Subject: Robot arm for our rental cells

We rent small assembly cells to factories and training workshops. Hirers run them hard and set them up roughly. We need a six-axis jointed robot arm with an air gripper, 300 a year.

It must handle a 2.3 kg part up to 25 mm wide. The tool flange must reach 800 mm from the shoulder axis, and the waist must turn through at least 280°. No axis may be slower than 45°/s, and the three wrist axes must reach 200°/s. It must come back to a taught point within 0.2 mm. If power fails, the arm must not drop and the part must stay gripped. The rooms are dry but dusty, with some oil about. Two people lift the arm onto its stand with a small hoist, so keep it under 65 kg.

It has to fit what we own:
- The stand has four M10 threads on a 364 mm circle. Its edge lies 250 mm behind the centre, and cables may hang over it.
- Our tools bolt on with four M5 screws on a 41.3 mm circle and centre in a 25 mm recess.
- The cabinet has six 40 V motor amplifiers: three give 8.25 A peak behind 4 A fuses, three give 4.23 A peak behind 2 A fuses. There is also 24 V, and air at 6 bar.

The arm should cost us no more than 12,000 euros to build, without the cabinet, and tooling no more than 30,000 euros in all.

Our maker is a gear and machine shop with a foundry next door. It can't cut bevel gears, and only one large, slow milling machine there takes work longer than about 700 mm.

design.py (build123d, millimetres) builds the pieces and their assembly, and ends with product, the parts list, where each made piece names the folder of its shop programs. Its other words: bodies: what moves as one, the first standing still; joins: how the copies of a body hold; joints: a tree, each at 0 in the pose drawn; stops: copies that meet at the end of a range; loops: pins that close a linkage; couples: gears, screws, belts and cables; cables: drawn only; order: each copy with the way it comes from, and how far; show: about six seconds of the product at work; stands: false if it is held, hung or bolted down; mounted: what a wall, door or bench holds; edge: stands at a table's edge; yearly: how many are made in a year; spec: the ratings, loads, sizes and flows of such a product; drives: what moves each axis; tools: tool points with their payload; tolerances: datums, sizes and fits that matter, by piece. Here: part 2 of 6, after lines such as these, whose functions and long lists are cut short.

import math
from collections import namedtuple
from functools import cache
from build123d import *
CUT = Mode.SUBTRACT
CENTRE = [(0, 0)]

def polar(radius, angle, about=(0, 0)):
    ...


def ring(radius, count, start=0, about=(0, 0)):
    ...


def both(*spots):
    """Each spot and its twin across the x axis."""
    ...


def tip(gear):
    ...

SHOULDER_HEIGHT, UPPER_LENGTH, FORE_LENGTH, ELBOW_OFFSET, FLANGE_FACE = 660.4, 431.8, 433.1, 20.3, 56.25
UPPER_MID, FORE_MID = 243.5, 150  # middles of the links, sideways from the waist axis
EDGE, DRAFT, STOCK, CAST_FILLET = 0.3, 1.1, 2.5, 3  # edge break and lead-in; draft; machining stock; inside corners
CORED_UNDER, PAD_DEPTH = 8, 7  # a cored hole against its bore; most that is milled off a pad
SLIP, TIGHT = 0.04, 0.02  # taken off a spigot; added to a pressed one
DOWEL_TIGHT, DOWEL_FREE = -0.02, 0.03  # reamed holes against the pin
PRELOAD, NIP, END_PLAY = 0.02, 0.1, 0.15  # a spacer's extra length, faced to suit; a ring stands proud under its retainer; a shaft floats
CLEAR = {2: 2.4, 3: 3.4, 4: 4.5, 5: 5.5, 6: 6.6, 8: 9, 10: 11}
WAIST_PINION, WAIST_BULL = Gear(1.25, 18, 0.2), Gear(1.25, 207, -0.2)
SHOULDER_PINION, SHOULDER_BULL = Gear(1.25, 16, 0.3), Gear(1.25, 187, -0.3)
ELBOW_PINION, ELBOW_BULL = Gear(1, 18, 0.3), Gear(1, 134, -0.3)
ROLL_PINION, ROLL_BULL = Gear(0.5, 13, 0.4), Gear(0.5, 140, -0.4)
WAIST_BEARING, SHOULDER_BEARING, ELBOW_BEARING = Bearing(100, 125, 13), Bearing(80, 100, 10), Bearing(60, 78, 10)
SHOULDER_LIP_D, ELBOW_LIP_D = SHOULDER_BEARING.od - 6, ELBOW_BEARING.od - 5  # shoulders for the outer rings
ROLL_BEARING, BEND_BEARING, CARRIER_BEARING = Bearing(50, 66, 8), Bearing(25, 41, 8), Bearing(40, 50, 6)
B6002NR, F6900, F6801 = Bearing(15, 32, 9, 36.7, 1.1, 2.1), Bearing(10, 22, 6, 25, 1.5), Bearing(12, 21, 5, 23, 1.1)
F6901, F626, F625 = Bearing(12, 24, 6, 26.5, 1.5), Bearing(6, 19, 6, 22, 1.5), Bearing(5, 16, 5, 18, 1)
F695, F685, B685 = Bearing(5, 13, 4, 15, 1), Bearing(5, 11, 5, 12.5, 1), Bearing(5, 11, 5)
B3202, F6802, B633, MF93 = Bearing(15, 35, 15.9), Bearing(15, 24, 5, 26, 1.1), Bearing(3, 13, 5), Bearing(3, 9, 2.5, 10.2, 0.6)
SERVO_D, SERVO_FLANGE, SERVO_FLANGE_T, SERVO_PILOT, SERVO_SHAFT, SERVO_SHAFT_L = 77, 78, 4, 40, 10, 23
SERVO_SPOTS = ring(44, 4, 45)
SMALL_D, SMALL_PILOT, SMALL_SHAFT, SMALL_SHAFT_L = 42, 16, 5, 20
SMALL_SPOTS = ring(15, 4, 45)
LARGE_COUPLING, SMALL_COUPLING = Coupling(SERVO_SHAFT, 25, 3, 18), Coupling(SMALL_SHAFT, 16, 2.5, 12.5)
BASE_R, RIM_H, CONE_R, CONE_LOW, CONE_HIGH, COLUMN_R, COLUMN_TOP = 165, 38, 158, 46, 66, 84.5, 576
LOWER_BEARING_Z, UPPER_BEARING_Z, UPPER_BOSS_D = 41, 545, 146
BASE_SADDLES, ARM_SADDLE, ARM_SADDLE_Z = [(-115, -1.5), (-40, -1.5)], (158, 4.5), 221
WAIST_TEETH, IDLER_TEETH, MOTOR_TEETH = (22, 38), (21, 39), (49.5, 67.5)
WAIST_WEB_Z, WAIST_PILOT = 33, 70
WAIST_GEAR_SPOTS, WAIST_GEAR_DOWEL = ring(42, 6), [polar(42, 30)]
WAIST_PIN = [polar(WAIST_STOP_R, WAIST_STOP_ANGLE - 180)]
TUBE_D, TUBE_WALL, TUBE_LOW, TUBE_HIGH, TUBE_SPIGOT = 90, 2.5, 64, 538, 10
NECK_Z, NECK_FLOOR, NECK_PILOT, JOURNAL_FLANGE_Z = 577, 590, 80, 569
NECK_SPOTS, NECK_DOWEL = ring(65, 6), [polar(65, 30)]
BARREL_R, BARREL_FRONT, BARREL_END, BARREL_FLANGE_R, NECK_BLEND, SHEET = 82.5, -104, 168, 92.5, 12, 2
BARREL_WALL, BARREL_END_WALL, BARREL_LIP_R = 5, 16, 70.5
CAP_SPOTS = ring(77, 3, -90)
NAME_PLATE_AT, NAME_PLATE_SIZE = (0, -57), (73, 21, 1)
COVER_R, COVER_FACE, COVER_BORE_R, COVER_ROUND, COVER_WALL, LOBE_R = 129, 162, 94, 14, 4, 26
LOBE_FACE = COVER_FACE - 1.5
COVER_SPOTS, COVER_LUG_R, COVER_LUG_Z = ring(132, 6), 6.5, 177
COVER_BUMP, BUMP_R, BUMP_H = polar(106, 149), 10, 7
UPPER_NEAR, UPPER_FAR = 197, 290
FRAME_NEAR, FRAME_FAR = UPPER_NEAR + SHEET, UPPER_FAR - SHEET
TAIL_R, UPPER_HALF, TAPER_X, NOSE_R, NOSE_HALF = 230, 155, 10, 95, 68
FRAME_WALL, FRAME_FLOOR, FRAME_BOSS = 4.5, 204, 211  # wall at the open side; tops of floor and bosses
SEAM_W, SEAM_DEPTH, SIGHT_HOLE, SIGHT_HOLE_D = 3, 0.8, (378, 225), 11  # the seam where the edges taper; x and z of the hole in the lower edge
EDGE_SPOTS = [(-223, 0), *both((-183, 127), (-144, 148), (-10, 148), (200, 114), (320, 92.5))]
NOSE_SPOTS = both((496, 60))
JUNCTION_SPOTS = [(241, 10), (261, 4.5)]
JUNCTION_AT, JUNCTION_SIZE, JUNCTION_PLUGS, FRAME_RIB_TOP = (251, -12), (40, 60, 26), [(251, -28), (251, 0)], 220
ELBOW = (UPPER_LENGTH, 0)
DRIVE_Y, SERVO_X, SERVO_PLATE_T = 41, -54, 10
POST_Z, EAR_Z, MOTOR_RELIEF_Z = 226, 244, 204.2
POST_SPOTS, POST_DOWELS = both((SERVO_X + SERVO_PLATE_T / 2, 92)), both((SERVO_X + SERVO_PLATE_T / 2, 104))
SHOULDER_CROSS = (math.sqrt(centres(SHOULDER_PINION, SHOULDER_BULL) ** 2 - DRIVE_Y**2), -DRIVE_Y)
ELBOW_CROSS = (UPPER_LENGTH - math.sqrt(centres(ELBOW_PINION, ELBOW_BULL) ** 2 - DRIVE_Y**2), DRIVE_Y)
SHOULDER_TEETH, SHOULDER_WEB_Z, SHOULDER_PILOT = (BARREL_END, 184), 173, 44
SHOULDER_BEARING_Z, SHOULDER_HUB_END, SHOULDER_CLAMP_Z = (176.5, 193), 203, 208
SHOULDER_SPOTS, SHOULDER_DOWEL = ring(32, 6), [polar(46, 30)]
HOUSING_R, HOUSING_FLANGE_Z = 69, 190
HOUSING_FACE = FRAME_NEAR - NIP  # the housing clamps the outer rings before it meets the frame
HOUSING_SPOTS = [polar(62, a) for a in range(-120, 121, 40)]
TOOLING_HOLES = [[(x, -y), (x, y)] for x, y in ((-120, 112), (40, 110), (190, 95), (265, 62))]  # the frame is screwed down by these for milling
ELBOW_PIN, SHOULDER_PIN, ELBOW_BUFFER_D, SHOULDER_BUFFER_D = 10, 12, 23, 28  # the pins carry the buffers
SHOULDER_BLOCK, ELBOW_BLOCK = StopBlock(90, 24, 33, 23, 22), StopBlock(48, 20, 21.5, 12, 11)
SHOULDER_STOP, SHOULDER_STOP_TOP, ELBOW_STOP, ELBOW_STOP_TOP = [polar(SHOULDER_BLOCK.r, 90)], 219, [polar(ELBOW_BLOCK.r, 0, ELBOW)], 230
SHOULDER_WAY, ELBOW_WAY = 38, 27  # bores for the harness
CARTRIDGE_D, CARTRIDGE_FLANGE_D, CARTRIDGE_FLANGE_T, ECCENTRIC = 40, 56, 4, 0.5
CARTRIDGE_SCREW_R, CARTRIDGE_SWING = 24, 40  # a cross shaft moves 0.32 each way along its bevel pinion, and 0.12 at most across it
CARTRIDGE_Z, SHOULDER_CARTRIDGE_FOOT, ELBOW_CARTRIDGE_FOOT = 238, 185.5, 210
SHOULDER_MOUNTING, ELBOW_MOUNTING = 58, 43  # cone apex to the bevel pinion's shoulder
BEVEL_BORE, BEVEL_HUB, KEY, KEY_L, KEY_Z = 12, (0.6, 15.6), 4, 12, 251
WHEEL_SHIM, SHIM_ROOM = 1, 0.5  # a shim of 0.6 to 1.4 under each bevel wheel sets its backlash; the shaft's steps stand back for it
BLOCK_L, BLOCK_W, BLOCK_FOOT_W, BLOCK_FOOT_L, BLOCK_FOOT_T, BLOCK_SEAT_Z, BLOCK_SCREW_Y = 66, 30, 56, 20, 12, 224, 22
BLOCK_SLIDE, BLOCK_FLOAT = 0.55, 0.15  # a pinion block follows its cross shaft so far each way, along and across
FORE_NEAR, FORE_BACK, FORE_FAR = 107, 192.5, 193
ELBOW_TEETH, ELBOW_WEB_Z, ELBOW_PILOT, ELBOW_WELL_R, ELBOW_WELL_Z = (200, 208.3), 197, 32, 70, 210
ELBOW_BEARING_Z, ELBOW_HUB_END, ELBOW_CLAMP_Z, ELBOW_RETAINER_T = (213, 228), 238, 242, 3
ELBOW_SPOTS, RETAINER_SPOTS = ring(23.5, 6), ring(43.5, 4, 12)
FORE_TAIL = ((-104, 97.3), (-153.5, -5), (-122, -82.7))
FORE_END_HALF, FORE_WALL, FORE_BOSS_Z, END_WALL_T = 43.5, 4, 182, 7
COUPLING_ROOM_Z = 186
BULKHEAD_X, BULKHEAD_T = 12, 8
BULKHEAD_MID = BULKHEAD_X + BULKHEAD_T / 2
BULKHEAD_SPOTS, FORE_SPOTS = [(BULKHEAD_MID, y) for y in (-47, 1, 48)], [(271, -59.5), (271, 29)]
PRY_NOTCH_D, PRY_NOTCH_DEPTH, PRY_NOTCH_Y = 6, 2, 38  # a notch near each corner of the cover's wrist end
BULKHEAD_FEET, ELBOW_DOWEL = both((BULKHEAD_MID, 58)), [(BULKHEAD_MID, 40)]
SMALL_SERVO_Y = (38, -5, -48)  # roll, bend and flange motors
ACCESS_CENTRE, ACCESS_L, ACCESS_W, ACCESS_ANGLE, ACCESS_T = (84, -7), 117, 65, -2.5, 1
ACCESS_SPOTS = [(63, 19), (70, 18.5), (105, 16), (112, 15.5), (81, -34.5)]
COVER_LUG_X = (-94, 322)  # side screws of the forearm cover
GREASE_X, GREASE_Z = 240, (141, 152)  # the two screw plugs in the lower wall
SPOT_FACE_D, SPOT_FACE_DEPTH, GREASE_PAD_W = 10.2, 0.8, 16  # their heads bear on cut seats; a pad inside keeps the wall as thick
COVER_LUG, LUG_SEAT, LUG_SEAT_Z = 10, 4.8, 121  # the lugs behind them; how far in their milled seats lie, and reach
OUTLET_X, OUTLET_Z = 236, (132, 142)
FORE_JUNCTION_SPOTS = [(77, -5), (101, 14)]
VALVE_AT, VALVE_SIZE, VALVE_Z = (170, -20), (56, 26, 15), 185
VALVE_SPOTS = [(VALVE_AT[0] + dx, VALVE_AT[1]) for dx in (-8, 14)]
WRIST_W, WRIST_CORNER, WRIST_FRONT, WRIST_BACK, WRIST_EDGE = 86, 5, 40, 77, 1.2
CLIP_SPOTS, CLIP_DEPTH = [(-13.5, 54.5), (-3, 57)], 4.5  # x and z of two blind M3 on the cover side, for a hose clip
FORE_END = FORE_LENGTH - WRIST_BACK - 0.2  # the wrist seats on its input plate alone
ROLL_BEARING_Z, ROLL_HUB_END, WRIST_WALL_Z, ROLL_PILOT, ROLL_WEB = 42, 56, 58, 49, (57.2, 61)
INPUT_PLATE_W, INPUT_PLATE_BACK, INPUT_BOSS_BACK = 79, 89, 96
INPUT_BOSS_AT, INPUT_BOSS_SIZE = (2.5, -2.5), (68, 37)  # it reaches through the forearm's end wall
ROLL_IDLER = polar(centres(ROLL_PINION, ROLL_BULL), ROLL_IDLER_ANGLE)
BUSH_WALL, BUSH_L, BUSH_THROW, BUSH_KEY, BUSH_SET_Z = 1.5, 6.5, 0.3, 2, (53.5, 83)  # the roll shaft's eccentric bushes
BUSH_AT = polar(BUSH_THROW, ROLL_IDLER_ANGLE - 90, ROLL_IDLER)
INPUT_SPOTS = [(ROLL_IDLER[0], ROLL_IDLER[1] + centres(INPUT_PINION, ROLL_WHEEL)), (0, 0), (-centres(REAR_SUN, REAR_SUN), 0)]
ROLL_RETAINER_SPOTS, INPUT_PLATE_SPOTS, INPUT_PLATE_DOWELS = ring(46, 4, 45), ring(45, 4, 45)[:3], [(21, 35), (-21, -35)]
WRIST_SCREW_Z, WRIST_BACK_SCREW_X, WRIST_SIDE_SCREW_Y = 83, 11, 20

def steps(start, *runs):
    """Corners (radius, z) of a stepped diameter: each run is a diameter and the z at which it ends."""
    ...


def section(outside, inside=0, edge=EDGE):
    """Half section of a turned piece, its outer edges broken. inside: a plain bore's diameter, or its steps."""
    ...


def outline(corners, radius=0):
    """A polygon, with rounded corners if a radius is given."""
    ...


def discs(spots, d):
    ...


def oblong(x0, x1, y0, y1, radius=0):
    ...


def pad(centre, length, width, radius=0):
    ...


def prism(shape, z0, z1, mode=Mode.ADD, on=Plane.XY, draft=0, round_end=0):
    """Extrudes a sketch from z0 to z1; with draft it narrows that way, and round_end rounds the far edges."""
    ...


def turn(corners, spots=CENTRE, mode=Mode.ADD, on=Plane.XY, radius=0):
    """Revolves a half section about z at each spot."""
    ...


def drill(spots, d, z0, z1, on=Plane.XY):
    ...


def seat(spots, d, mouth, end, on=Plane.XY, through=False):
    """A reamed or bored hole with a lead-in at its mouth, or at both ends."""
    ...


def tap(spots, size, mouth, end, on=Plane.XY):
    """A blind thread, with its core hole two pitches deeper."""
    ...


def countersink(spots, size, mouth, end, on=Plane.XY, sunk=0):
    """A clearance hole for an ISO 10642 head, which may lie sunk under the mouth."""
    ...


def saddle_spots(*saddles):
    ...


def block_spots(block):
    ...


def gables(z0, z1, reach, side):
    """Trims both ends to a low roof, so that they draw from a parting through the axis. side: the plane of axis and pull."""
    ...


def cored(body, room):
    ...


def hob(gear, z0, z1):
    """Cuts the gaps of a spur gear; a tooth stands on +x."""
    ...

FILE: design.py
WAIST_GEAR_BLANK = section(steps(WAIST_TEETH[0], (tip(WAIST_BULL), WAIST_TEETH[1]), (WAIST_BEARING.bore + 7, LOWER_BEARING_Z)),
                           steps(WAIST_TEETH[0], (tip(WAIST_BULL) - 21, WAIST_WEB_Z), (WAIST_PILOT, LOWER_BEARING_Z)))


def make_waist_gear():
    with BuildPart() as gear:
        turn(WAIST_GEAR_BLANK)
        drill(WAIST_GEAR_SPOTS, CLEAR[6], WAIST_WEB_Z, LOWER_BEARING_Z)
        seat(WAIST_GEAR_DOWEL, 6 + DOWEL_FREE, LOWER_BEARING_Z, WAIST_WEB_Z)
        drill(WAIST_PIN, CLEAR[10], WAIST_WEB_Z, WAIST_TEETH[1])
        hob(WAIST_BULL, *WAIST_TEETH)
    return gear.part


def make_waist_tube():
    with BuildPart() as tube:
        turn(section(steps(TUBE_LOW, (TUBE_D, TUBE_HIGH)), TUBE_D - 2 * TUBE_WALL, edge=0))
    return tube.part


SPIGOT_D = TUBE_D - 2 * TUBE_WALL - 0.2
LOWER_JOURNAL = section(steps(WAIST_WEB_Z + 2, (WAIST_PILOT - SLIP, LOWER_BEARING_Z), (WAIST_BEARING.bore, LOWER_BEARING_Z + WAIST_BEARING.width + 1),
                              (TUBE_D + 4, TUBE_LOW), (SPIGOT_D, TUBE_LOW + TUBE_SPIGOT)),
                        steps(WAIST_WEB_Z + 2, (62, LOWER_BEARING_Z + 4), (73, TUBE_LOW + TUBE_SPIGOT)))
UPPER_JOURNAL = section(steps(TUBE_HIGH - TUBE_SPIGOT, (SPIGOT_D, TUBE_HIGH), (TUBE_D + 4, UPPER_BEARING_Z - 1),
                              (WAIST_BEARING.bore, UPPER_BEARING_Z + WAIST_BEARING.width), (WAIST_BEARING.bore + 7, JOURNAL_FLANGE_Z), (144, NECK_Z),
                              (NECK_PILOT - SLIP, NECK_Z + 4)),
                        steps(TUBE_HIGH - TUBE_SPIGOT, (78, NECK_Z - 4), (72, NECK_Z + 4)))


def make_lower_journal():
    with BuildPart() as journal:
        turn(LOWER_JOURNAL)
        tap(WAIST_GEAR_SPOTS, 6, LOWER_BEARING_Z, LOWER_BEARING_Z + 10)
        seat(WAIST_GEAR_DOWEL, 6 + DOWEL_TIGHT, LOWER_BEARING_Z, LOWER_BEARING_Z + 9)
    return journal.part


def make_upper_journal():
    with BuildPart() as journal:
        turn(UPPER_JOURNAL)
        drill(NECK_SPOTS, CLEAR[6], JOURNAL_FLANGE_Z, NECK_Z)
        seat(NECK_DOWEL, 6 + DOWEL_FREE, NECK_Z, JOURNAL_FLANGE_Z)
    return journal.part


# ---- Shoulder
UPRIGHT = Plane((0, SHOULDER_HEIGHT, 0), x_dir=(1, 0, 0), z_dir=(0, -1, 0))  # the waist's frame, seen from the shoulder's


@cache
def shoulder_body():
    """The barrel and its neck as cast, solid."""
    front, end = BARREL_FRONT - STOCK, BARREL_END + STOCK
    with BuildPart() as body:
        with BuildSketch(Plane.YZ.rotated((0, 0, 180))):
            with BuildLine():
                flare = (BARREL_R, COVER_FACE - 19), (BARREL_FLANGE_R, COVER_FACE - 2)
                Polyline(flare[1], (BARREL_FLANGE_R, end + 2), (0, end + 2), (0, front - 2), (BARREL_R, front - 2), flare[0])
                TangentArc(*flare, tangent=(0, 1))
            make_face()
        revolve(axis=Axis.Z)
        low = NECK_Z - 2 * NECK_BLEND
        turn([(0, low), (COLUMN_R + 1, low), (BARREL_R - 3, SHOULDER_HEIGHT), (0, SHOULDER_HEIGHT)], on=UPRIGHT)
        fillet(body.edges().filter_by(GeomType.BSPLINE), NECK_BLEND)
        gables(front, end, BARREL_FLANGE_R + 1, Plane.XZ)
        sole = SHOULDER_HEIGHT - NECK_Z + STOCK
        prism(outline([(-90, sole), (0, sole + 1.8), (90, sole), (90, BASE_R), (-90, BASE_R)]), front, -front, CUT)
    return body.part


@cache
def shoulder_room():
    """What the core leaves hollow."""
    bore, lip, wall, hole = BARREL_R - BARREL_WALL, BARREL_LIP_R, BARREL_END - BARREL_END_WALL, (SHOULDER_PILOT - CORED_UNDER) / 2
    with BuildPart() as room:
        with BuildSketch(Plane.XZ) as half:
            add(outline([(0, BARREL_FRONT - 10), (lip, BARREL_FRONT - 10), (lip, BARREL_FRONT + 13), (bore, BARREL_FRONT + 24), (bore, BARREL_END - 7),
                         (60, BARREL_END - 7), (52, wall), (hole, wall), (hole, BARREL_END + 10), (0, BARREL_END + 10)]))
            fillet([v for v in half.vertices() if BARREL_FRONT < v.Y < BARREL_END], CAST_FILLET)
        revolve(axis=Axis.Z)
        prism(discs(CENTRE, 2 * BARREL_R), NECK_Z, NECK_FLOOR + 1, CUT, UPRIGHT, draft=10, round_end=CAST_FILLET)
        prism(discs(CENTRE, 2 * (bore - 3)), SHOULDER_HEIGHT - 2, NECK_FLOOR, on=UPRIGHT, round_end=CAST_FILLET)
        prism(discs(CENTRE, NECK_PILOT - CORED_UNDER), NECK_Z - 10, NECK_FLOOR + 10, on=UPRIGHT)
    return room.part


@cache
def shoulder_casting():
    return cored(shoulder_body(), shoulder_room())


def make_shoulder():
    with BuildPart() as shoulder:
        add(shoulder_casting())
        prism(discs(CENTRE, 2 * BASE_R), BARREL_FRONT, BARREL_END, Mode.INTERSECT)
        drill(CENTRE, 2 * BARREL_FLANGE_R, NECK_Z, NECK_Z - 2 * STOCK, UPRIGHT)
        tap(CAP_SPOTS, 4, BARREL_FRONT, BARREL_FRONT + 10)
        seat(CENTRE, SHOULDER_PILOT, BARREL_END, BARREL_END - 6)
        drill(SHOULDER_SPOTS, 8, BARREL_END, BARREL_END - BARREL_END_WALL)
        seat(SHOULDER_DOWEL, 8 + DOWEL_TIGHT, BARREL_END, BARREL_END - 11)
        seat(CENTRE, NECK_PILOT, NECK_Z, NECK_Z + 5, UPRIGHT)
        tap(NECK_SPOTS, 6, NECK_Z, NECK_FLOOR + 1, UPRIGHT)
        seat(NECK_DOWEL, 6 + DOWEL_TIGHT, NECK_Z, NECK_Z + 9, UPRIGHT)
    return shoulder.part


def make_shoulder_cap():
    with BuildPart() as cap:
        prism(discs(CENTRE, 2 * BARREL_R), 0, SHEET)
        drill(CAP_SPOTS, CLEAR[4], 0, SHEET)
    return cap.part


def make_name_plate():
    with BuildPart() as plate:
        prism(pad(NAME_PLATE_AT, *NAME_PLATE_SIZE[:2], 1), 0, NAME_PLATE_SIZE[2])
    return plate.part


SHOULDER_GEAR_BLANK = section(steps(BARREL_END, (tip(SHOULDER_BULL), SHOULDER_TEETH[1])),
                              steps(BARREL_END, (SHOULDER_PILOT, SHOULDER_WEB_Z), (tip(SHOULDER_BULL) - 21, SHOULDER_TEETH[1])))


def make_shoulder_gear():
    with BuildPart() as gear:
        turn(SHOULDER_GEAR_BLANK)
        drill(SHOULDER_SPOTS, CLEAR[8], BARREL_END, SHOULDER_WEB_Z)
        seat(SHOULDER_DOWEL, 8 + DOWEL_FREE, BARREL_END, SHOULDER_WEB_Z)
        countersink(block_spots(SHOULDER_BLOCK), 6, BARREL_END, SHOULDER_WEB_Z)
        hob(SHOULDER_BULL, *SHOULDER_TEETH)
    return gear.part


def stop_block(size):
    with BuildPart() as block:
        with BuildSketch() as sector:
            Circle(size.r + size.width / 2)
            Circle(size.r - size.width / 2, mode=CUT)
            add(outline([(0, 0), *both(polar(2 * size.r, 180 - size.half_angle))]), mode=Mode.INTERSECT)
            fillet(sector.vertices(), 2)
        extrude(amount=size.height)
        drill(block_spots(size), 6, 0, size.height)
    return block.part


def make_shoulder_stop():
    return stop_block(SHOULDER_BLOCK)


def make_elbow_stop():
    return stop_block(ELBOW_BLOCK)


SHOULDER_HUB = section(steps(BARREL_END - 5, (SHOULDER_PILOT - SLIP, SHOULDER_WEB_Z), (SHOULDER_BEARING.bore + 6, SHOULDER_BEARING_Z[0]),
                             (SHOULDER_BEARING.bore, SHOULDER_HUB_END)), SHOULDER_WAY)
SHOULDER_CLAMP = section(steps(SHOULDER_HUB_END, (SHOULDER_BEARING.bore + 6, SHOULDER_CLAMP_Z)), SHOULDER_WAY)
SHOULDER_SPACER = section(steps(SHOULDER_BEARING_Z[0] + SHOULDER_BEARING.width, (SHOULDER_BEARING.od - 0.1, SHOULDER_BEARING_Z[1] + PRELOAD)), SHOULDER_LIP_D)
BEARING_HOUSING = section(steps(SHOULDER_WEB_Z + 1, (SHOULDER_BEARING.od + 12, HOUSING_FLANGE_Z), (2 * HOUSING_R, HOUSING_FACE)),
                          steps(SHOULDER_WEB_Z + 1, (SHOULDER_LIP_D, SHOULDER_BEARING_Z[0]), (SHOULDER_BEARING.od, HOUSING_FACE)))


def make_shoulder_hub():
    with BuildPart() as hub:
        turn(SHOULDER_HUB)
        drill(SHOULDER_SPOTS, CLEAR[8], SHOULDER_WEB_Z, SHOULDER_HUB_END)
    return hub.part


def make_shoulder_clamp_ring():
    with BuildPart() as clamp:
        turn(SHOULDER_CLAMP)
        drill(SHOULDER_SPOTS, CLEAR[8], SHOULDER_HUB_END, SHOULDER_CLAMP_Z)
    return clamp.part


def make_shoulder_spacer():
    with BuildPart() as spacer:
        turn(SHOULDER_SPACER)
    return spacer.part


def make_bearing_housing():
    with BuildPart() as housing:
        turn(BEARING_HOUSING)
        drill(HOUSING_SPOTS, CLEAR[6], HOUSING_FLANGE_Z, FRAME_NEAR)
    return housing.part


COVER_RIM = UPPER_NEAR + STOCK


@cache
def gear_cover_body():
    with BuildPart() as body:
        prism(discs(CENTRE, 2 * COVER_R), COVER_RIM, COVER_FACE, draft=DRAFT, round_end=COVER_ROUND)
        prism(discs([SHOULDER_CROSS], 2 * LOBE_R), COVER_RIM, LOBE_FACE, draft=DRAFT, round_end=10)
        prism(discs(COVER_SPOTS, 2 * COVER_LUG_R + 1), COVER_RIM, COVER_LUG_Z - 1, draft=2, round_end=1.5)
        prism(discs([COVER_BUMP], 2 * BUMP_R), COVER_FACE + 1, COVER_FACE - BUMP_H, draft=10, round_end=6)
    return body.part


@cache
def gear_cover_room():
    """What the core leaves hollow."""
    with BuildPart() as room:
        prism(discs(CENTRE, 2 * (COVER_R - COVER_WALL)), COVER_RIM, COVER_FACE + COVER_WALL, draft=DRAFT, round_end=COVER_ROUND - COVER_WALL)
        prism(discs([SHOULDER_CROSS], 2 * (LOBE_R - COVER_WALL)), COVER_RIM, COVER_FACE + COVER_WALL - 1, draft=DRAFT, round_end=10)
        prism(discs(CENTRE, 2 * (COVER_BORE_R - STOCK)), COVER_FACE + COVER_WALL + 1, COVER_FACE - 2, draft=3)
        prism(discs([COVER_BUMP], 2 * (BUMP_R - COVER_WALL) + 1), COVER_FACE + COVER_WALL + 1, COVER_FACE - BUMP_H + COVER_WALL, draft=10, round_end=CAST_FILLET)
    return room.part


def gear_cover_casting():
    return cored(gear_cover_body(), gear_cover_room())


def make_gear_cover():
    with BuildPart() as cover:
        add(gear_cover_casting())
        drill(CENTRE, 3 * COVER_R, UPPER_NEAR, FRAME_FAR)
        drill(CENTRE, 2 * COVER_BORE_R - 0.5, COVER_FACE - 2, COVER_FACE + COVER_WALL + 1)
        drill(COVER_SPOTS, 8.5, COVER_FACE, COVER_LUG_Z)
        drill(COVER_SPOTS, CLEAR[4], COVER_LUG_Z, UPPER_NEAR)
    return cover.part


# ---- Upper arm
def link_outline(corners, arcs, inset):
    """A link's side, set in by inset. arcs: the point that a side passes through, by the number of its first corner."""
    with BuildSketch() as shape:
        with BuildLine():
            for k, (a, b) in enumerate(zip(corners, corners[1:] + corners)):
                ThreePointArc(a, arcs[k], b) if k in arcs else Line(a, b)
        make_face()
        if inset:
            offset(amount=-inset, kind=Kind.INTERSECTION)
        fillet(shape.vertices(), max(7 - inset, 5))
    return shape.sketch


NOSE_X = UPPER_LENGTH + math.sqrt(NOSE_R**2 - NOSE_HALF**2)


def upper_outline(inset=0):
    side = [(-math.sqrt(TAIL_R**2 - UPPER_HALF**2), -UPPER_HALF), (TAPER_X, -UPPER_HALF), (NOSE_X, -NOSE_HALF)]
    return link_outline(side + [(x, -y) for x, y in side[::-1]], {2: (UPPER_LENGTH + NOSE_R, 0), 5: (-TAIL_R, 0)}, inset)


def lower_edge(x, z):
    """A plane on the upper arm's tapering lower edge, its z pointing out."""
    slope = (UPPER_HALF - NOSE_HALF) / (NOSE_X - TAPER_X)
    return Plane((x, UPPER_HALF - slope * (x - TAPER_X), z), x_dir=(1, -slope, 0), z_dir=(slope, 1, 0))


def cartridge_plane(shaft):
    """Under a cartridge's flange, centred on its outside. Its throw lies across the link, so the bevel wheel travels along its pinion's axis."""
    return Plane((shaft[0], shaft[1] + ECCENTRIC, CARTRIDGE_Z), x_dir=(0, -1, 0), z_dir=(0, 0, 1))


def block_foot(shaft, mounting):
    return (shaft[0] - mounting - F6900.flange_t - BLOCK_FOOT_L / 2, shaft[1])


FRAME_LEAN = (FRAME_FAR - FRAME_NEAR) * math.tan(math.radians(DRAFT))
CARTRIDGE_PLANES = [cartridge_plane(SHOULDER_CROSS), cartridge_plane(ELBOW_CROSS)]
CARTRIDGE_SPOTS = ring(CARTRIDGE_SCREW_R, 3)
BLOCK_FEET = [block_foot(SHOULDER_CROSS, SHOULDER_MOUNTING), block_foot(ELBOW_CROSS, ELBOW_MOUNTING)]
BLOCK_SPOTS = [(x, y + side * BLOCK_SCREW_Y) for x, y in BLOCK_FEET for side in (-1, 1)]

@cache
def frame_body():
    """A tub that opens away from the column, with its bosses standing on a windowed floor. Its inside is."""
    low, high, root = FRAME_NEAR - STOCK, FRAME_FAR + STOCK, FRAME_FLOOR - 1
    with BuildPart() as body:
        prism(upper_outline(), low, high, draft=DRAFT)
        for side in (-1, 1):
            edge = Plane((TAPER_X - SEAM_W, side * UPPER_HALF, low), x_dir=(side, 0, 0), z_dir=(0, *polar(1, 90 + side * DRAFT)))
            prism(outline([(0, -SEAM_DEPTH), (SEAM_W, SEAM_DEPTH), (-SEAM_W, SEAM_DEPTH)]), -1, high - low + 1, CUT, edge)
        prism(upper_outline(FRAME_LEAN + FRAME_WALL), high, FRAME_FLOOR, CUT, draft=DRAFT, round_end=CAST_FILLET)
        prism(discs(EDGE_SPOTS + NOSE_SPOTS, 13), root, high, draft=DRAFT)
        for shape, top in (
            (discs(CENTRE, 2 * HOUSING_R + 4), FRAME_BOSS),
            (discs(COVER_SPOTS, 15), FRAME_BOSS),
            (discs(SHOULDER_STOP, 26), SHOULDER_STOP_TOP),
            (discs(JUNCTION_SPOTS, 15), FRAME_BOSS + STOCK),
            (pad((ARM_SADDLE[0], 0), 6, 250, 2.5), FRAME_RIB_TOP),
            (pad(ARM_SADDLE, 10, 42, 4), ARM_SADDLE_Z + STOCK),
            (discs([ELBOW], 2 * ELBOW_WELL_R + 11), ELBOW_WELL_Z + 6),
            (discs([ELBOW], ELBOW_BEARING.od + 23), ELBOW_HUB_END + STOCK),
            (discs([SHOULDER_CROSS, ELBOW_CROSS], CARTRIDGE_FLANGE_D + 4), CARTRIDGE_Z + STOCK),
            (discs(ELBOW_STOP, 22), ELBOW_STOP_TOP + 6),
            *((pad(foot, BLOCK_FOOT_L, BLOCK_FOOT_W + 12, 4), BLOCK_SEAT_Z + STOCK) for foot in BLOCK_FEET),
            *((pad((x, (y + far) / 2), 16, 28, 5), POST_Z + STOCK) for (x, y), (_, far) in zip(POST_SPOTS, POST_DOWELS)),
        ):
            prism(shape, root, top, draft=2)
        for spots, bore in (([ELBOW], ELBOW_LIP_D + 3), ([SHOULDER_CROSS, ELBOW_CROSS], CARTRIDGE_D)):
            prism(discs(spots, bore - CORED_UNDER), ELBOW_HUB_END + STOCK, low, CUT, draft=2)
        for window in (discs(CENTRE, SHOULDER_BEARING.od - 11), oblong(165, 225, -80, 80, 15), oblong(-205, SERVO_X - 18, -85, -11, 15), oblong(-205, SERVO_X - 18, 11, 85, 15)):
            prism(window, FRAME_BOSS + 20, low, CUT, draft=2)
    return body.part


def frame_room():
    """The cored well for the elbow gear."""
    with BuildPart() as room:
        prism(discs([ELBOW], 2 * (ELBOW_WELL_R - STOCK)), FRAME_NEAR - STOCK, ELBOW_WELL_Z - STOCK, draft=2)
    return room.part


def frame_casting():
    return cored(frame_body(), frame_room())


def frame_pads():
    """What is milled off the bosses: outlines and their levels."""
    return [
        (discs([ELBOW], ELBOW_BEARING.od + 26), ELBOW_HUB_END - NIP),
        (pad(ARM_SADDLE, 24, 56, 10.5), ARM_SADDLE_Z),
        *((discs([(plane.origin.X, plane.origin.Y)], CARTRIDGE_FLANGE_D + 6), plane.origin.Z) for plane in CARTRIDGE_PLANES),
        (pad(polar(37, 180, ELBOW_CROSS), 24, 24, 10.5), CARTRIDGE_Z - 3),  # way in for the bevel pinion
        *((pad(foot, BLOCK_FOOT_L + 24, BLOCK_FOOT_W, 10.5), BLOCK_SEAT_Z) for foot in BLOCK_FEET),
        (pad((JUNCTION_AT[0], 7), 46, 32, 10.5), FRAME_BOSS),
        *((pad(spot, 30, 54, 10.5), POST_Z) for spot in POST_SPOTS),
        (oblong(SERVO_X - 24, SERVO_X + SERVO_PLATE_T + 1, -72, 72, 10.5), MOTOR_RELIEF_Z),  # room for the motor plate
    ]


def make_upper_arm_frame():
    with BuildPart() as frame:
        add(frame_casting())
        prism(discs(CENTRE, 3 * UPPER_LENGTH), FRAME_NEAR, FRAME_FAR, Mode.INTERSECT)
        for shape, level in frame_pads():
            prism(shape, level, level + PAD_DEPTH, CUT)
        # shoulder
        drill(CENTRE, SHOULDER_LIP_D, FRAME_NEAR, BLOCK_SEAT_Z + PAD_DEPTH)
        seat(CENTRE, SHOULDER_BEARING.od, FRAME_NEAR, SHOULDER_HUB_END)
        tap(HOUSING_SPOTS, 6, FRAME_NEAR, FRAME_BOSS + 1)
        seat(SHOULDER_STOP, SHOULDER_PIN + 1.5 * DOWEL_TIGHT, FRAME_NEAR, SHOULDER_STOP_TOP)
        # elbow
        drill([ELBOW], 2 * ELBOW_WELL_R, FRAME_NEAR, ELBOW_WELL_Z)
        drill([ELBOW], ELBOW_LIP_D, ELBOW_WELL_Z, ELBOW_HUB_END)
        seat([ELBOW], ELBOW_BEARING.od, ELBOW_HUB_END - NIP, ELBOW_BEARING_Z[0])
        tap([(UPPER_LENGTH + x, y) for x, y in RETAINER_SPOTS], 4, ELBOW_HUB_END - NIP, ELBOW_HUB_END - 11)
        seat(ELBOW_STOP, ELBOW_PIN + DOWEL_TIGHT, ELBOW_WELL_Z, ELBOW_STOP_TOP)
        # drives
        for plane in CARTRIDGE_PLANES:
            seat(CENTRE, CARTRIDGE_D, 0, FRAME_NEAR - plane.origin.Z, plane, through=plane is CARTRIDGE_PLANES[0])
            tap(CARTRIDGE_SPOTS, 4, 0, -10, plane)
        tap(BLOCK_SPOTS, 5, BLOCK_SEAT_Z, BLOCK_SEAT_Z - 10)
        tap(POST_SPOTS, 5, POST_Z, POST_Z - 14)
        seat(POST_DOWELS, 4 + DOWEL_TIGHT, POST_Z, POST_Z - 8)
        # covers and harness
        tap(EDGE_SPOTS + NOSE_SPOTS, 4, FRAME_NEAR, FRAME_NEAR + 10)
        tap(EDGE_SPOTS + NOSE_SPOTS, 4, FRAME_FAR, FRAME_FAR - 10)
        drill(COVER_SPOTS, 4, FRAME_NEAR, FRAME_BOSS)
        drill(JUNCTION_SPOTS, CLEAR[4], FRAME_NEAR, FRAME_BOSS)
        drill(sum(TOOLING_HOLES, []), CLEAR[6], FRAME_NEAR, FRAME_BOSS)
        tap(saddle_spots(ARM_SADDLE), 3, ARM_SADDLE_Z, ARM_SADDLE_Z - 7.5)
        drill(CENTRE, SIGHT_HOLE_D, 0, -12, lower_edge(*SIGHT_HOLE))
    return frame.part


def make_inner_cover():
    with BuildPart() as cover:
        prism(upper_outline(), 0, SHEET)
        drill(EDGE_SPOTS + NOSE_SPOTS + JUNCTION_SPOTS + COVER_SPOTS, CLEAR[4], 0, SHEET)
        drill(CENTRE, 2 * HOUSING_R + 2, 0, SHEET)
        drill([SHOULDER_CROSS], CARTRIDGE_D + 2, 0, SHEET)
        drill(SHOULDER_STOP, SHOULDER_PIN + 1, 0, SHEET)
        drill([ELBOW], tip(ELBOW_BULL) + 3, 0, SHEET)
    return cover.part


def make_outer_cover():
    with BuildPart() as cover:
        prism(upper_outline(FRAME_LEAN), 0, SHEET)
        drill(EDGE_SPOTS + NOSE_SPOTS, CLEAR[4], 0, SHEET)
    return cover.part


def make_motor_plate():
    face = Plane.YZ.offset(SERVO_X)
    half, ear, low, high = DRIVE_Y + SERVO_FLANGE / 2, POST_DOWELS[1][1] + 7, UPPER_MID - 38, UPPER_MID + 38
    with BuildPart() as plate:
        with BuildSketch(mode=Mode.PRIVATE) as shape:
            add(oblong(-half, half, low, high, 4))
            add(oblong(-ear, ear, POST_Z, EAR_Z))
            fillet([v for v in shape.vertices() if abs(abs(v.X) - half) < 1e-6 and POST_Z - 1 < v.Y < EAR_Z + 1], 3.5)
        prism(shape.sketch, 0, SERVO_PLATE_T, on=face)
        for y in (-DRIVE_Y, DRIVE_Y):
            seat([(y, UPPER_MID)], SERVO_PILOT, 0, SERVO_PLATE_T, face)
            drill([(y + dy, UPPER_MID + dz) for dy, dz in SERVO_SPOTS], 5, 0, SERVO_PLATE_T, face)
        drill(POST_SPOTS, CLEAR[5], POST_Z, EAR_Z)
        seat(POST_DOWELS, 4 + DOWEL_FREE, POST_Z, EAR_Z)
    return plate.part


@cache
def make_pinion_block():
    """Carries a bevel pinion, and slides in its seat until the pinion's apex lies on the cross shaft."""
    sole = BLOCK_SEAT_Z - UPPER_MID
    with BuildPart() as block:
        with BuildSketch(mode=Mode.PRIVATE) as foot:
            add(pad((0, BLOCK_L / 2), BLOCK_W, BLOCK_L))
            add(pad((0, BLOCK_FOOT_L / 2), BLOCK_FOOT_W - 2 * BLOCK_FLOAT, BLOCK_FOOT_L))
            fillet([v for v in foot.vertices() if abs(v.X) < BLOCK_SCREW_Y and 0 < v.Y < BLOCK_L], 7)
        prism(foot.sketch, sole, sole + BLOCK_FOOT_T, on=Plane.YZ)
        prism(oblong(sole, BLOCK_W / 2, -BLOCK_W / 2, BLOCK_W / 2), 0, BLOCK_L)
        seat(CENTRE, F6900.od, 0, BLOCK_L, through=True)
        drill([(side * BLOCK_SCREW_Y, BLOCK_FOOT_L / 2) for side in (-1, 1)], 5 + 2 * BLOCK_SLIDE, sole, 0, Plane.YZ)
    return block.part


def cartridge_blank(foot):
    return section(steps(foot - CARTRIDGE_Z, (CARTRIDGE_D - SLIP, 0), (CARTRIDGE_FLANGE_D, CARTRIDGE_FLANGE_T)), B6002NR.od - 3)


def cartridge_slots():
    with BuildSketch() as slots:
        for x, y in CARTRIDGE_SPOTS:
            with BuildLine(mode=Mode.PRIVATE):
                arc = CenterArc((0, 0), CARTRIDGE_SCREW_R, math.degrees(math.atan2(y, x)) - CARTRIDGE_SWING, 2 * CARTRIDGE_SWING)
            SlotArc(arc, CLEAR[4])
    return slots.sketch


def cartridge(foot):
    """Bored off centre: turning it in its slots sets the spur mesh. A double-row bearing lies wholly in its foot, next to the pinion."""
    ring_seat, mouth = CARTRIDGE_FLANGE_T - B6002NR.flange_z, foot - CARTRIDGE_Z
    with BuildPart() as sleeve:
        turn(cartridge_blank(foot))
        drill([(ECCENTRIC, 0)], B6002NR.flange_d + 0.3, CARTRIDGE_FLANGE_T, ring_seat)
        seat([(ECCENTRIC, 0)], B6002NR.od, ring_seat, mouth)
        seat([(ECCENTRIC, 0)], B3202.od, mouth, mouth + B3202.width)
        prism(cartridge_slots(), 0, CARTRIDGE_FLANGE_T, CUT)
    return sleeve.part


def make_shoulder_cartridge():
    return cartridge(SHOULDER_CARTRIDGE_FOOT)


def make_cartridge():  # the elbow's
    return cartridge(ELBOW_CARTRIDGE_FOOT)


def cross_section(pinion, teeth, foot):
    return section(steps(teeth[0], (tip(pinion), teeth[1]), (CROSS_COLLAR, foot), (B6002NR.bore, UPPER_MID + BEVEL_HUB[0] - SHIM_ROOM), (BEVEL_BORE - SLIP / 2, CROSS_END)))


CROSS_COLLAR, CROSS_BEARING_TOP, CROSS_END = 19.5, CARTRIDGE_Z + CARTRIDGE_FLANGE_T + B6002NR.flange_t, UPPER_MID + BEVEL_HUB[1] - SHIM_ROOM
SHOULDER_PINION_TEETH, ELBOW_PINION_TEETH = (SHOULDER_TEETH[0] - 0.5, SHOULDER_TEETH[1] + 1), (ELBOW_TEETH[0] - 0.5, ELBOW_TEETH[1] + 0.3)
SHOULDER_SHAFT = cross_section(SHOULDER_PINION, SHOULDER_PINION_TEETH, SHOULDER_CARTRIDGE_FOOT)
ELBOW_SHAFT = cross_section(ELBOW_PINION, ELBOW_PINION_TEETH, ELBOW_CARTRIDGE_FOOT)
KEY_FLOOR = Plane((BEVEL_BORE / 2 - 2.5, 0, KEY_Z), x_dir=(0, 0, 1), z_dir=(1, 0, 0))  # ISO 773 keyseat, 4 wide and 2.5 deep


def key_outline():
    with BuildSketch() as shape:
        SlotOverall(KEY_L, KEY)
    return shape.sketch


def cross_shaft(blank, pinion, teeth, foot):
    with BuildPart() as shaft:
        turn(blank)
        hob(pinion, teeth[0], foot)
        prism(key_outline(), 0, KEY, CUT, KEY_FLOOR)
        tap(CENTRE, 5, CROSS_END, CROSS_END - 10)
    return shaft.part


def make_shoulder_cross_shaft():
    return cross_shaft(SHOULDER_SHAFT, SHOULDER_PINION, SHOULDER_PINION_TEETH, SHOULDER_CARTRIDGE_FOOT)


def make_elbow_cross_shaft():
    return cross_shaft(ELBOW_SHAFT, ELBOW_PINION, ELBOW_PINION_TEETH, ELBOW_CARTRIDGE_FOOT)


def cross_spacer_section(foot):
    """The wheel screw clamps the inner rings on this spacer, which is faced to suit its cartridge, so that the balls stay free."""
    return section(steps(foot + B3202.width, (CROSS_COLLAR, CROSS_BEARING_TOP - B6002NR.width)), B6002NR.bore + 0.1)


def make_shoulder_cross_spacer():
    with BuildPart() as spacer:
        turn(cross_spacer_section(SHOULDER_CARTRIDGE_FOOT))
    return spacer.part


def make_cross_spacer():  # the elbow's
    with BuildPart() as spacer:
        turn(cross_spacer_section(ELBOW_CARTRIDGE_FOOT))
    return spacer.part


PINION_COUPLING = BLOCK_L + 2 * F6900.flange_t + LARGE_COUPLING.end  # from a pinion's shoulder to the middle of its coupling
MOTOR_COUPLING_X = SHOULDER_CROSS[0] - SHOULDER_MOUNTING - PINION_COUPLING
ELBOW_SPAN = ELBOW_CROSS[0] - ELBOW_MOUNTING - PINION_COUPLING - MOTOR_COUPLING_X
ELBOW_DRIVE_L = round(ELBOW_SPAN - 2 * LARGE_COUPLING.gap - 2)


def make_elbow_drive_shaft():
    with BuildPart() as shaft:
        Cylinder(SERVO_SHAFT / 2, ELBOW_DRIVE_L)
    return shaft.part


# ---- Elbow and forearm
ELBOW_GEAR_BLANK = section(steps(FORE_FAR, (126, ELBOW_TEETH[0]), (tip(ELBOW_BULL), ELBOW_TEETH[1])),
                           steps(FORE_FAR, (ELBOW_PILOT, ELBOW_WEB_Z), (120, ELBOW_TEETH[1])))
ELBOW_HUB = section(steps(FORE_FAR - 4, (ELBOW_PILOT - SLIP, ELBOW_WEB_Z), (ELBOW_BEARING.bore + 5, ELBOW_BEARING_Z[0]), (ELBOW_BEARING.bore, ELBOW_HUB_END)), ELBOW_WAY)
ELBOW_CLAMP = section(steps(ELBOW_HUB_END, (ELBOW_BEARING.bore + 5, ELBOW_CLAMP_Z)), ELBOW_WAY)
ELBOW_SPACER = section(steps(ELBOW_BEARING_Z[0] + ELBOW_BEARING.width, (ELBOW_BEARING.od - 0.1, ELBOW_BEARING_Z[1] + PRELOAD)), ELBOW_LIP_D)


def make_elbow_gear():
    with BuildPart() as gear:
        turn(ELBOW_GEAR_BLANK)
        drill(ELBOW_SPOTS, CLEAR[6], FORE_FAR, ELBOW_WEB_Z)
        seat(ELBOW_DOWEL, 6 + DOWEL_FREE, FORE_FAR, ELBOW_WEB_Z)
        countersink(block_spots(ELBOW_BLOCK), 6, FORE_FAR, ELBOW_WEB_Z)
        hob(ELBOW_BULL, *ELBOW_TEETH)
    return gear.part


def make_elbow_hub():
    with BuildPart() as hub:
        turn(ELBOW_HUB)
        drill(ELBOW_SPOTS, CLEAR[6], ELBOW_WEB_Z, ELBOW_HUB_END)
    return hub.part


def make_elbow_clamp_ring():
    with BuildPart() as clamp:
        turn(ELBOW_CLAMP)
        drill(ELBOW_SPOTS, CLEAR[6], ELBOW_HUB_END, ELBOW_CLAMP_Z)
    return clamp.part


def make_elbow_spacer():
    with BuildPart() as spacer:
        turn(ELBOW_SPACER)
    return spacer.part


def make_elbow_retainer():
    with BuildPart() as retainer:
        prism(discs(CENTRE, ELBOW_BEARING.od + 14), 0, ELBOW_RETAINER_T)
        prism(discs(RETAINER_SPOTS, 12), 0, ELBOW_RETAINER_T)
        drill(CENTRE, ELBOW_LIP_D, 0, ELBOW_RETAINER_T)
        drill(RETAINER_SPOTS, CLEAR[4], 0, ELBOW_RETAINER_T)
    return retainer.part


FORE_RIM = FORE_NEAR + SHEET
WRIST_PLANE = Plane((FORE_LENGTH, -ELBOW_OFFSET, FORE_MID), x_dir=(0, 1, 0), z_dir=(-1, 0, 0))  # at the wrist centre, z toward the elbow


def fore_edge(side, x):
    """The point at x on the forearm's lower (1) or upper (-1) edge."""
    (x0, y0), y1 = FORE_TAIL[1 - side], side * FORE_END_HALF - ELBOW_OFFSET
    return (x, y0 + (y1 - y0) * (x - x0) / (FORE_END - x0))


def fore_outline(end, inset=0):
    return link_outline([FORE_TAIL[2], fore_edge(-1, end + inset), fore_edge(1, end + inset), FORE_TAIL[0]], {3: FORE_TAIL[1]}, inset)


def fore_wall(side, x, z):
    """A plane on the outside of that wall, its z pointing out."""
    along = (Vector(fore_edge(side, x + 1)) - Vector(fore_edge(side, x))).normalized()
    out, lean = Vector(-along.Y, along.X) * side, math.tan(math.radians(DRAFT))
    return Plane(Vector(*fore_edge(side, x), z) - out * (z - FORE_RIM + STOCK) * lean, x_dir=along, z_dir=out + Vector(0, 0, lean))


SIDE_SCREW_PLANES = [fore_wall(side, x, FORE_RIM + COVER_LUG / 2 + 0.26) for side in (-1, 1) for x in COVER_LUG_X]
LUG_FRAMES = [Pos(fore_edge(side, x)) * Rot(0, 0, 90 + 90 * side + Vector(fore_wall(side, x, 0).x_dir).get_signed_angle(Vector(1, 0))) for side in (-1, 1) for x in COVER_LUG_X]  # y inward
OUTLET_PLANES = [fore_wall(-1, OUTLET_X, z) for z in OUTLET_Z]
GREASE_PLANES = [fore_wall(1, GREASE_X, z) for z in GREASE_Z]
END_WALL_X = FORE_LENGTH - INPUT_PLATE_BACK - END_WALL_T


@cache
def forearm_body():
    """A tub that opens toward the column, with a heavy end for the wrist."""
    with BuildPart() as body:
        prism(fore_outline(FORE_END + 9), FORE_RIM - STOCK, FORE_BACK, draft=DRAFT, round_end=4)
        prism(discs(CENTRE, 130), FORE_BACK - 1, FORE_FAR + STOCK - 1, draft=10)
        prism(oblong(-FORE_END, FORE_END + STOCK + 2, -FORE_END, FORE_END), FORE_RIM - STOCK, FORE_FAR + STOCK, Mode.INTERSECT, draft=DRAFT)
    return body.part


@cache
def forearm_room():
    """What the core leaves hollow."""
    rim, floor = FORE_RIM - STOCK, FORE_BACK - FORE_WALL
    with BuildPart() as room:
        prism(fore_outline(END_WALL_X - STOCK + 1, FORE_WALL), rim, floor, draft=DRAFT, round_end=CAST_FILLET)
        prism(discs(CENTRE, 64), floor + 1, FORE_BOSS_Z - STOCK, CUT, draft=3)
        prism(pad((BULKHEAD_MID, 0), 14, 2 * BULKHEAD_FEET[1][1] + 14, 6), floor + 1, FORE_BOSS_Z - STOCK, CUT, draft=3)
        prism(discs(VALVE_SPOTS + FORE_JUNCTION_SPOTS, 12), floor + 1, VALVE_Z - STOCK, CUT, draft=3)
        for x, y in FORE_SPOTS:
            prism(pad((x, y + math.copysign(6, y)), 11.5, 23.5, 5.5), floor + 0.5, rim - 1, CUT, draft=DRAFT)
        for frame in LUG_FRAMES:
            prism(frame * oblong(-6, 6, -1, LUG_SEAT + STOCK, 2), LUG_SEAT_Z + STOCK, rim - 1, CUT)
        behind_plugs = oblong(-GREASE_PAD_W / 2, GREASE_PAD_W / 2, GREASE_Z[0] - FORE_BACK, GREASE_PAD_W / 2, CAST_FILLET)
        prism(behind_plugs, SPOT_FACE_DEPTH - FORE_WALL, -FORE_WALL - SPOT_FACE_DEPTH, CUT, GREASE_PLANES[0], draft=30)
    return room.part


def forearm_casting():
    return cored(forearm_body(), forearm_room())


def forearm_pads():
    """What is milled inside: the seats of the bulkhead and of junction and valve, and room for the couplings' key."""
    return [(discs(CENTRE, 136), FORE_BOSS_Z), (oblong(66, 195, -32, 25, 10.5), VALVE_Z), (pad((END_WALL_X - 11, -ELBOW_OFFSET), 22, 74, 10.5), COUPLING_ROOM_Z)]


def lug_seats():
    return Sketch() + [frame * oblong(-11, 11, LUG_SEAT, LUG_SEAT + 12, 5.5) for frame in LUG_FRAMES]


def wrist_socket():
    return pad((0, 5), INPUT_PLATE_W, INPUT_PLATE_W + 10, 6)


def input_boss(grow=0):
    return pad(INPUT_BOSS_AT, INPUT_BOSS_SIZE[0] + 2 * grow, INPUT_BOSS_SIZE[1] + 2 * grow, 9 + grow)


def shaft_window():
    return input_boss(1.5)


def wrist_screw_plane(spot, out):
    """At the head of a screw that goes through the forearm's wall into the input plate's edge."""
    return Plane((*spot, WRIST_SCREW_Z), x_dir=(0, 0, 1), z_dir=(*out, 0))


WRIST_SCREW_PLANES = [*(wrist_screw_plane((side * WRIST_BACK_SCREW_X, FORE_MID - FORE_BACK), (0, -1)) for side in (-1, 1)),
                      *(wrist_screw_plane((side * (FORE_BACK - FORE_MID), WRIST_SIDE_SCREW_Y), (side, 0)) for side in (-1, 1))]


def make_forearm_shell():
    with BuildPart() as shell:
        add(forearm_casting())
        prism(oblong(-FORE_END, FORE_END, -FORE_END, FORE_END), FORE_RIM, FORE_FAR, Mode.INTERSECT)
        # elbow and bulkhead
        for shape, level in forearm_pads():
            prism(shape, FORE_RIM, level, CUT)
        seat(CENTRE, ELBOW_PILOT, FORE_FAR, FORE_BOSS_Z)
        drill(ELBOW_SPOTS, 6, FORE_FAR, FORE_BOSS_Z)
        seat(ELBOW_DOWEL, 6 + DOWEL_TIGHT, FORE_FAR, FORE_BOSS_Z)
        countersink(BULKHEAD_FEET, 4, FORE_FAR, FORE_BOSS_Z)
        # valve, hoses and cover
        drill(VALVE_SPOTS + FORE_JUNCTION_SPOTS, 3, VALVE_Z, FORE_FAR)
        tap(FORE_SPOTS, 4, FORE_RIM, FORE_RIM + 10)
        for plane in OUTLET_PLANES + GREASE_PLANES:
            drill(CENTRE, 5, 1, -FORE_WALL - 1, plane)
        for plane in GREASE_PLANES:
            drill(CENTRE, SPOT_FACE_D, 1, -SPOT_FACE_DEPTH, plane)
        for plane in SIDE_SCREW_PLANES:
            drill(CENTRE, CLEAR[4] + 0.3, 1, -LUG_SEAT - 1, plane)
        prism(lug_seats(), FORE_RIM, LUG_SEAT_Z, CUT)
        # socket for the wrist
        prism(wrist_socket(), WRIST_BACK, INPUT_PLATE_BACK, CUT, WRIST_PLANE)
        prism(shaft_window(), INPUT_PLATE_BACK, INPUT_PLATE_BACK + END_WALL_T + 2 * STOCK, CUT, WRIST_PLANE)
        for plane in (Plane(WRIST_PLANE.location * head.location) for head in WRIST_SCREW_PLANES):
            countersink(CENTRE, 4, FORE_WALL, -FORE_WALL, plane, sunk=FORE_WALL)
    return shell.part


def access_outline(inset=0):
    with BuildSketch() as shape:
        with Locations(ACCESS_CENTRE):
            SlotOverall(ACCESS_L - 2 * inset, ACCESS_W - 2 * inset, rotation=ACCESS_ANGLE)
    return shape.sketch


def make_forearm_cover():
    with BuildPart() as cover:
        prism(fore_outline(FORE_END + 9), 0, SHEET)
        split(bisect_by=Plane.YZ.offset(FORE_END), keep=Keep.BOTTOM)
        drill([(FORE_END + PRY_NOTCH_D / 2 - PRY_NOTCH_DEPTH, side * PRY_NOTCH_Y - ELBOW_OFFSET) for side in (-1, 1)], PRY_NOTCH_D, 0, SHEET)
        prism(access_outline(13), 0, SHEET, CUT)
        drill(BULKHEAD_SPOTS + FORE_SPOTS, CLEAR[4], 0, SHEET)
        drill(ACCESS_SPOTS, 2, 0, SHEET)
    return cover.part


@cache
def make_cover_lug():
    with BuildPart() as lug:
        prism(pad((0, 0), COVER_LUG, COVER_LUG), -COVER_LUG, 0)
        drill(CENTRE, 4, -COVER_LUG, 0)
    return lug.part


def make_access_plate():
    with BuildPart() as plate:
        prism(access_outline(), 0, ACCESS_T)
        drill(ACCESS_SPOTS, CLEAR[2], 0, ACCESS_T)
    return plate.part


def make_bulkhead():
    face = Plane.YZ.offset(BULKHEAD_X)
    with BuildPart() as bulkhead:
        prism(oblong(-69, 66, FORE_RIM, FORE_BOSS_Z, 4), 0, BULKHEAD_T, on=face)
        for y in (-23, 24):  # cable ways
            prism(pad((y, FORE_RIM + 12), 32, 14, 6), 0, BULKHEAD_T, CUT, face)
        prism(pad((0, FORE_BOSS_Z), 80, 24, 6), 0, BULKHEAD_T, CUT, face)
        for y in SMALL_SERVO_Y:
            seat([(y, FORE_MID)], SMALL_PILOT, 0, BULKHEAD_T, face)
            drill([(y + dy, FORE_MID + dz) for dy, dz in SMALL_SPOTS], CLEAR[3], 0, BULKHEAD_T, face)
        tap(BULKHEAD_SPOTS, 4, FORE_RIM, FORE_RIM + 10)
        tap(BULKHEAD_FEET, 4, FORE_BOSS_Z, FORE_BOSS_Z - 11)
    return bulkhead.part


WRIST_DRIVE_L = 283
SMALL_COUPLING_X = BULKHEAD_X + SMALL_SHAFT_L + SMALL_COUPLING.gap + 0.5


@cache
def make_wrist_drive_shaft():
    with BuildPart() as shaft:
        Cylinder(SMALL_SHAFT / 2, WRIST_DRIVE_L)
    return shaft.part


# ---- Wrist base and roll
def make_wrist_base():
    with BuildPart() as base:
        prism(pad((0, 0), WRIST_W, WRIST_W, WRIST_CORNER), ROLL_BEARING_Z + NIP, WRIST_BACK)
        seat(CENTRE, ROLL_BEARING.od, ROLL_BEARING_Z + NIP, ROLL_BEARING_Z + ROLL_BEARING.width)
        drill(CENTRE, ROLL_BEARING.od - 5, ROLL_BEARING_Z, ROLL_BEARING_Z + ROLL_BEARING.width + 0.5)
        drill(CENTRE, ROLL_BEARING.bore + 4.4, ROLL_BEARING_Z, WRIST_WALL_Z)
        drill(CENTRE, tip(ROLL_BULL) + 1.4, WRIST_WALL_Z, WRIST_BACK)
        drill([ROLL_IDLER], 29, WRIST_WALL_Z, WRIST_BACK)
        seat([BUSH_AT], F625.od + 2 * BUSH_WALL, WRIST_WALL_Z, WRIST_WALL_Z - BUSH_L)
        drill([BUSH_AT], CLEAR[3], ROLL_BEARING_Z, WRIST_WALL_Z)
        drill([(BUSH_AT[0], BUSH_SET_Z[0])], 3, -BUSH_AT[1], WRIST_W / 2, Plane.XZ)
        tap(CLIP_SPOTS, 3, -WRIST_W / 2, CLIP_DEPTH - WRIST_W / 2, Plane.XZ)
        tap(ROLL_RETAINER_SPOTS, 3, ROLL_BEARING_Z + NIP, ROLL_BEARING_Z + 7)
        tap(INPUT_PLATE_SPOTS, 4, WRIST_BACK, WRIST_BACK - 9.5)
        seat(INPUT_PLATE_DOWELS, 3 + DOWEL_TIGHT, WRIST_BACK, WRIST_BACK - 5)
    return base.part

def make_roll_retainer():
    with BuildPart() as retainer:
        prism(pad((0, 0), WRIST_W, WRIST_W, WRIST_CORNER), WRIST_FRONT, ROLL_BEARING_Z)
        chamfer(retainer.edges().group_by(Axis.Z)[0], WRIST_EDGE)
        drill(CENTRE, ROLL_BEARING.od - 5, WRIST_FRONT, ROLL_BEARING_Z)
        drill([BUSH_AT], 3.2, WRIST_FRONT, ROLL_BEARING_Z)
        countersink(ROLL_RETAINER_SPOTS, 3, WRIST_FRONT, ROLL_BEARING_Z)
    return retainer.part


def roll_input_recess():
    return discs(INPUT_SPOTS[:1], F695.flange_d + 2)


BRACKET_PLANE = Plane((*INPUT_SPOTS[0], 0))
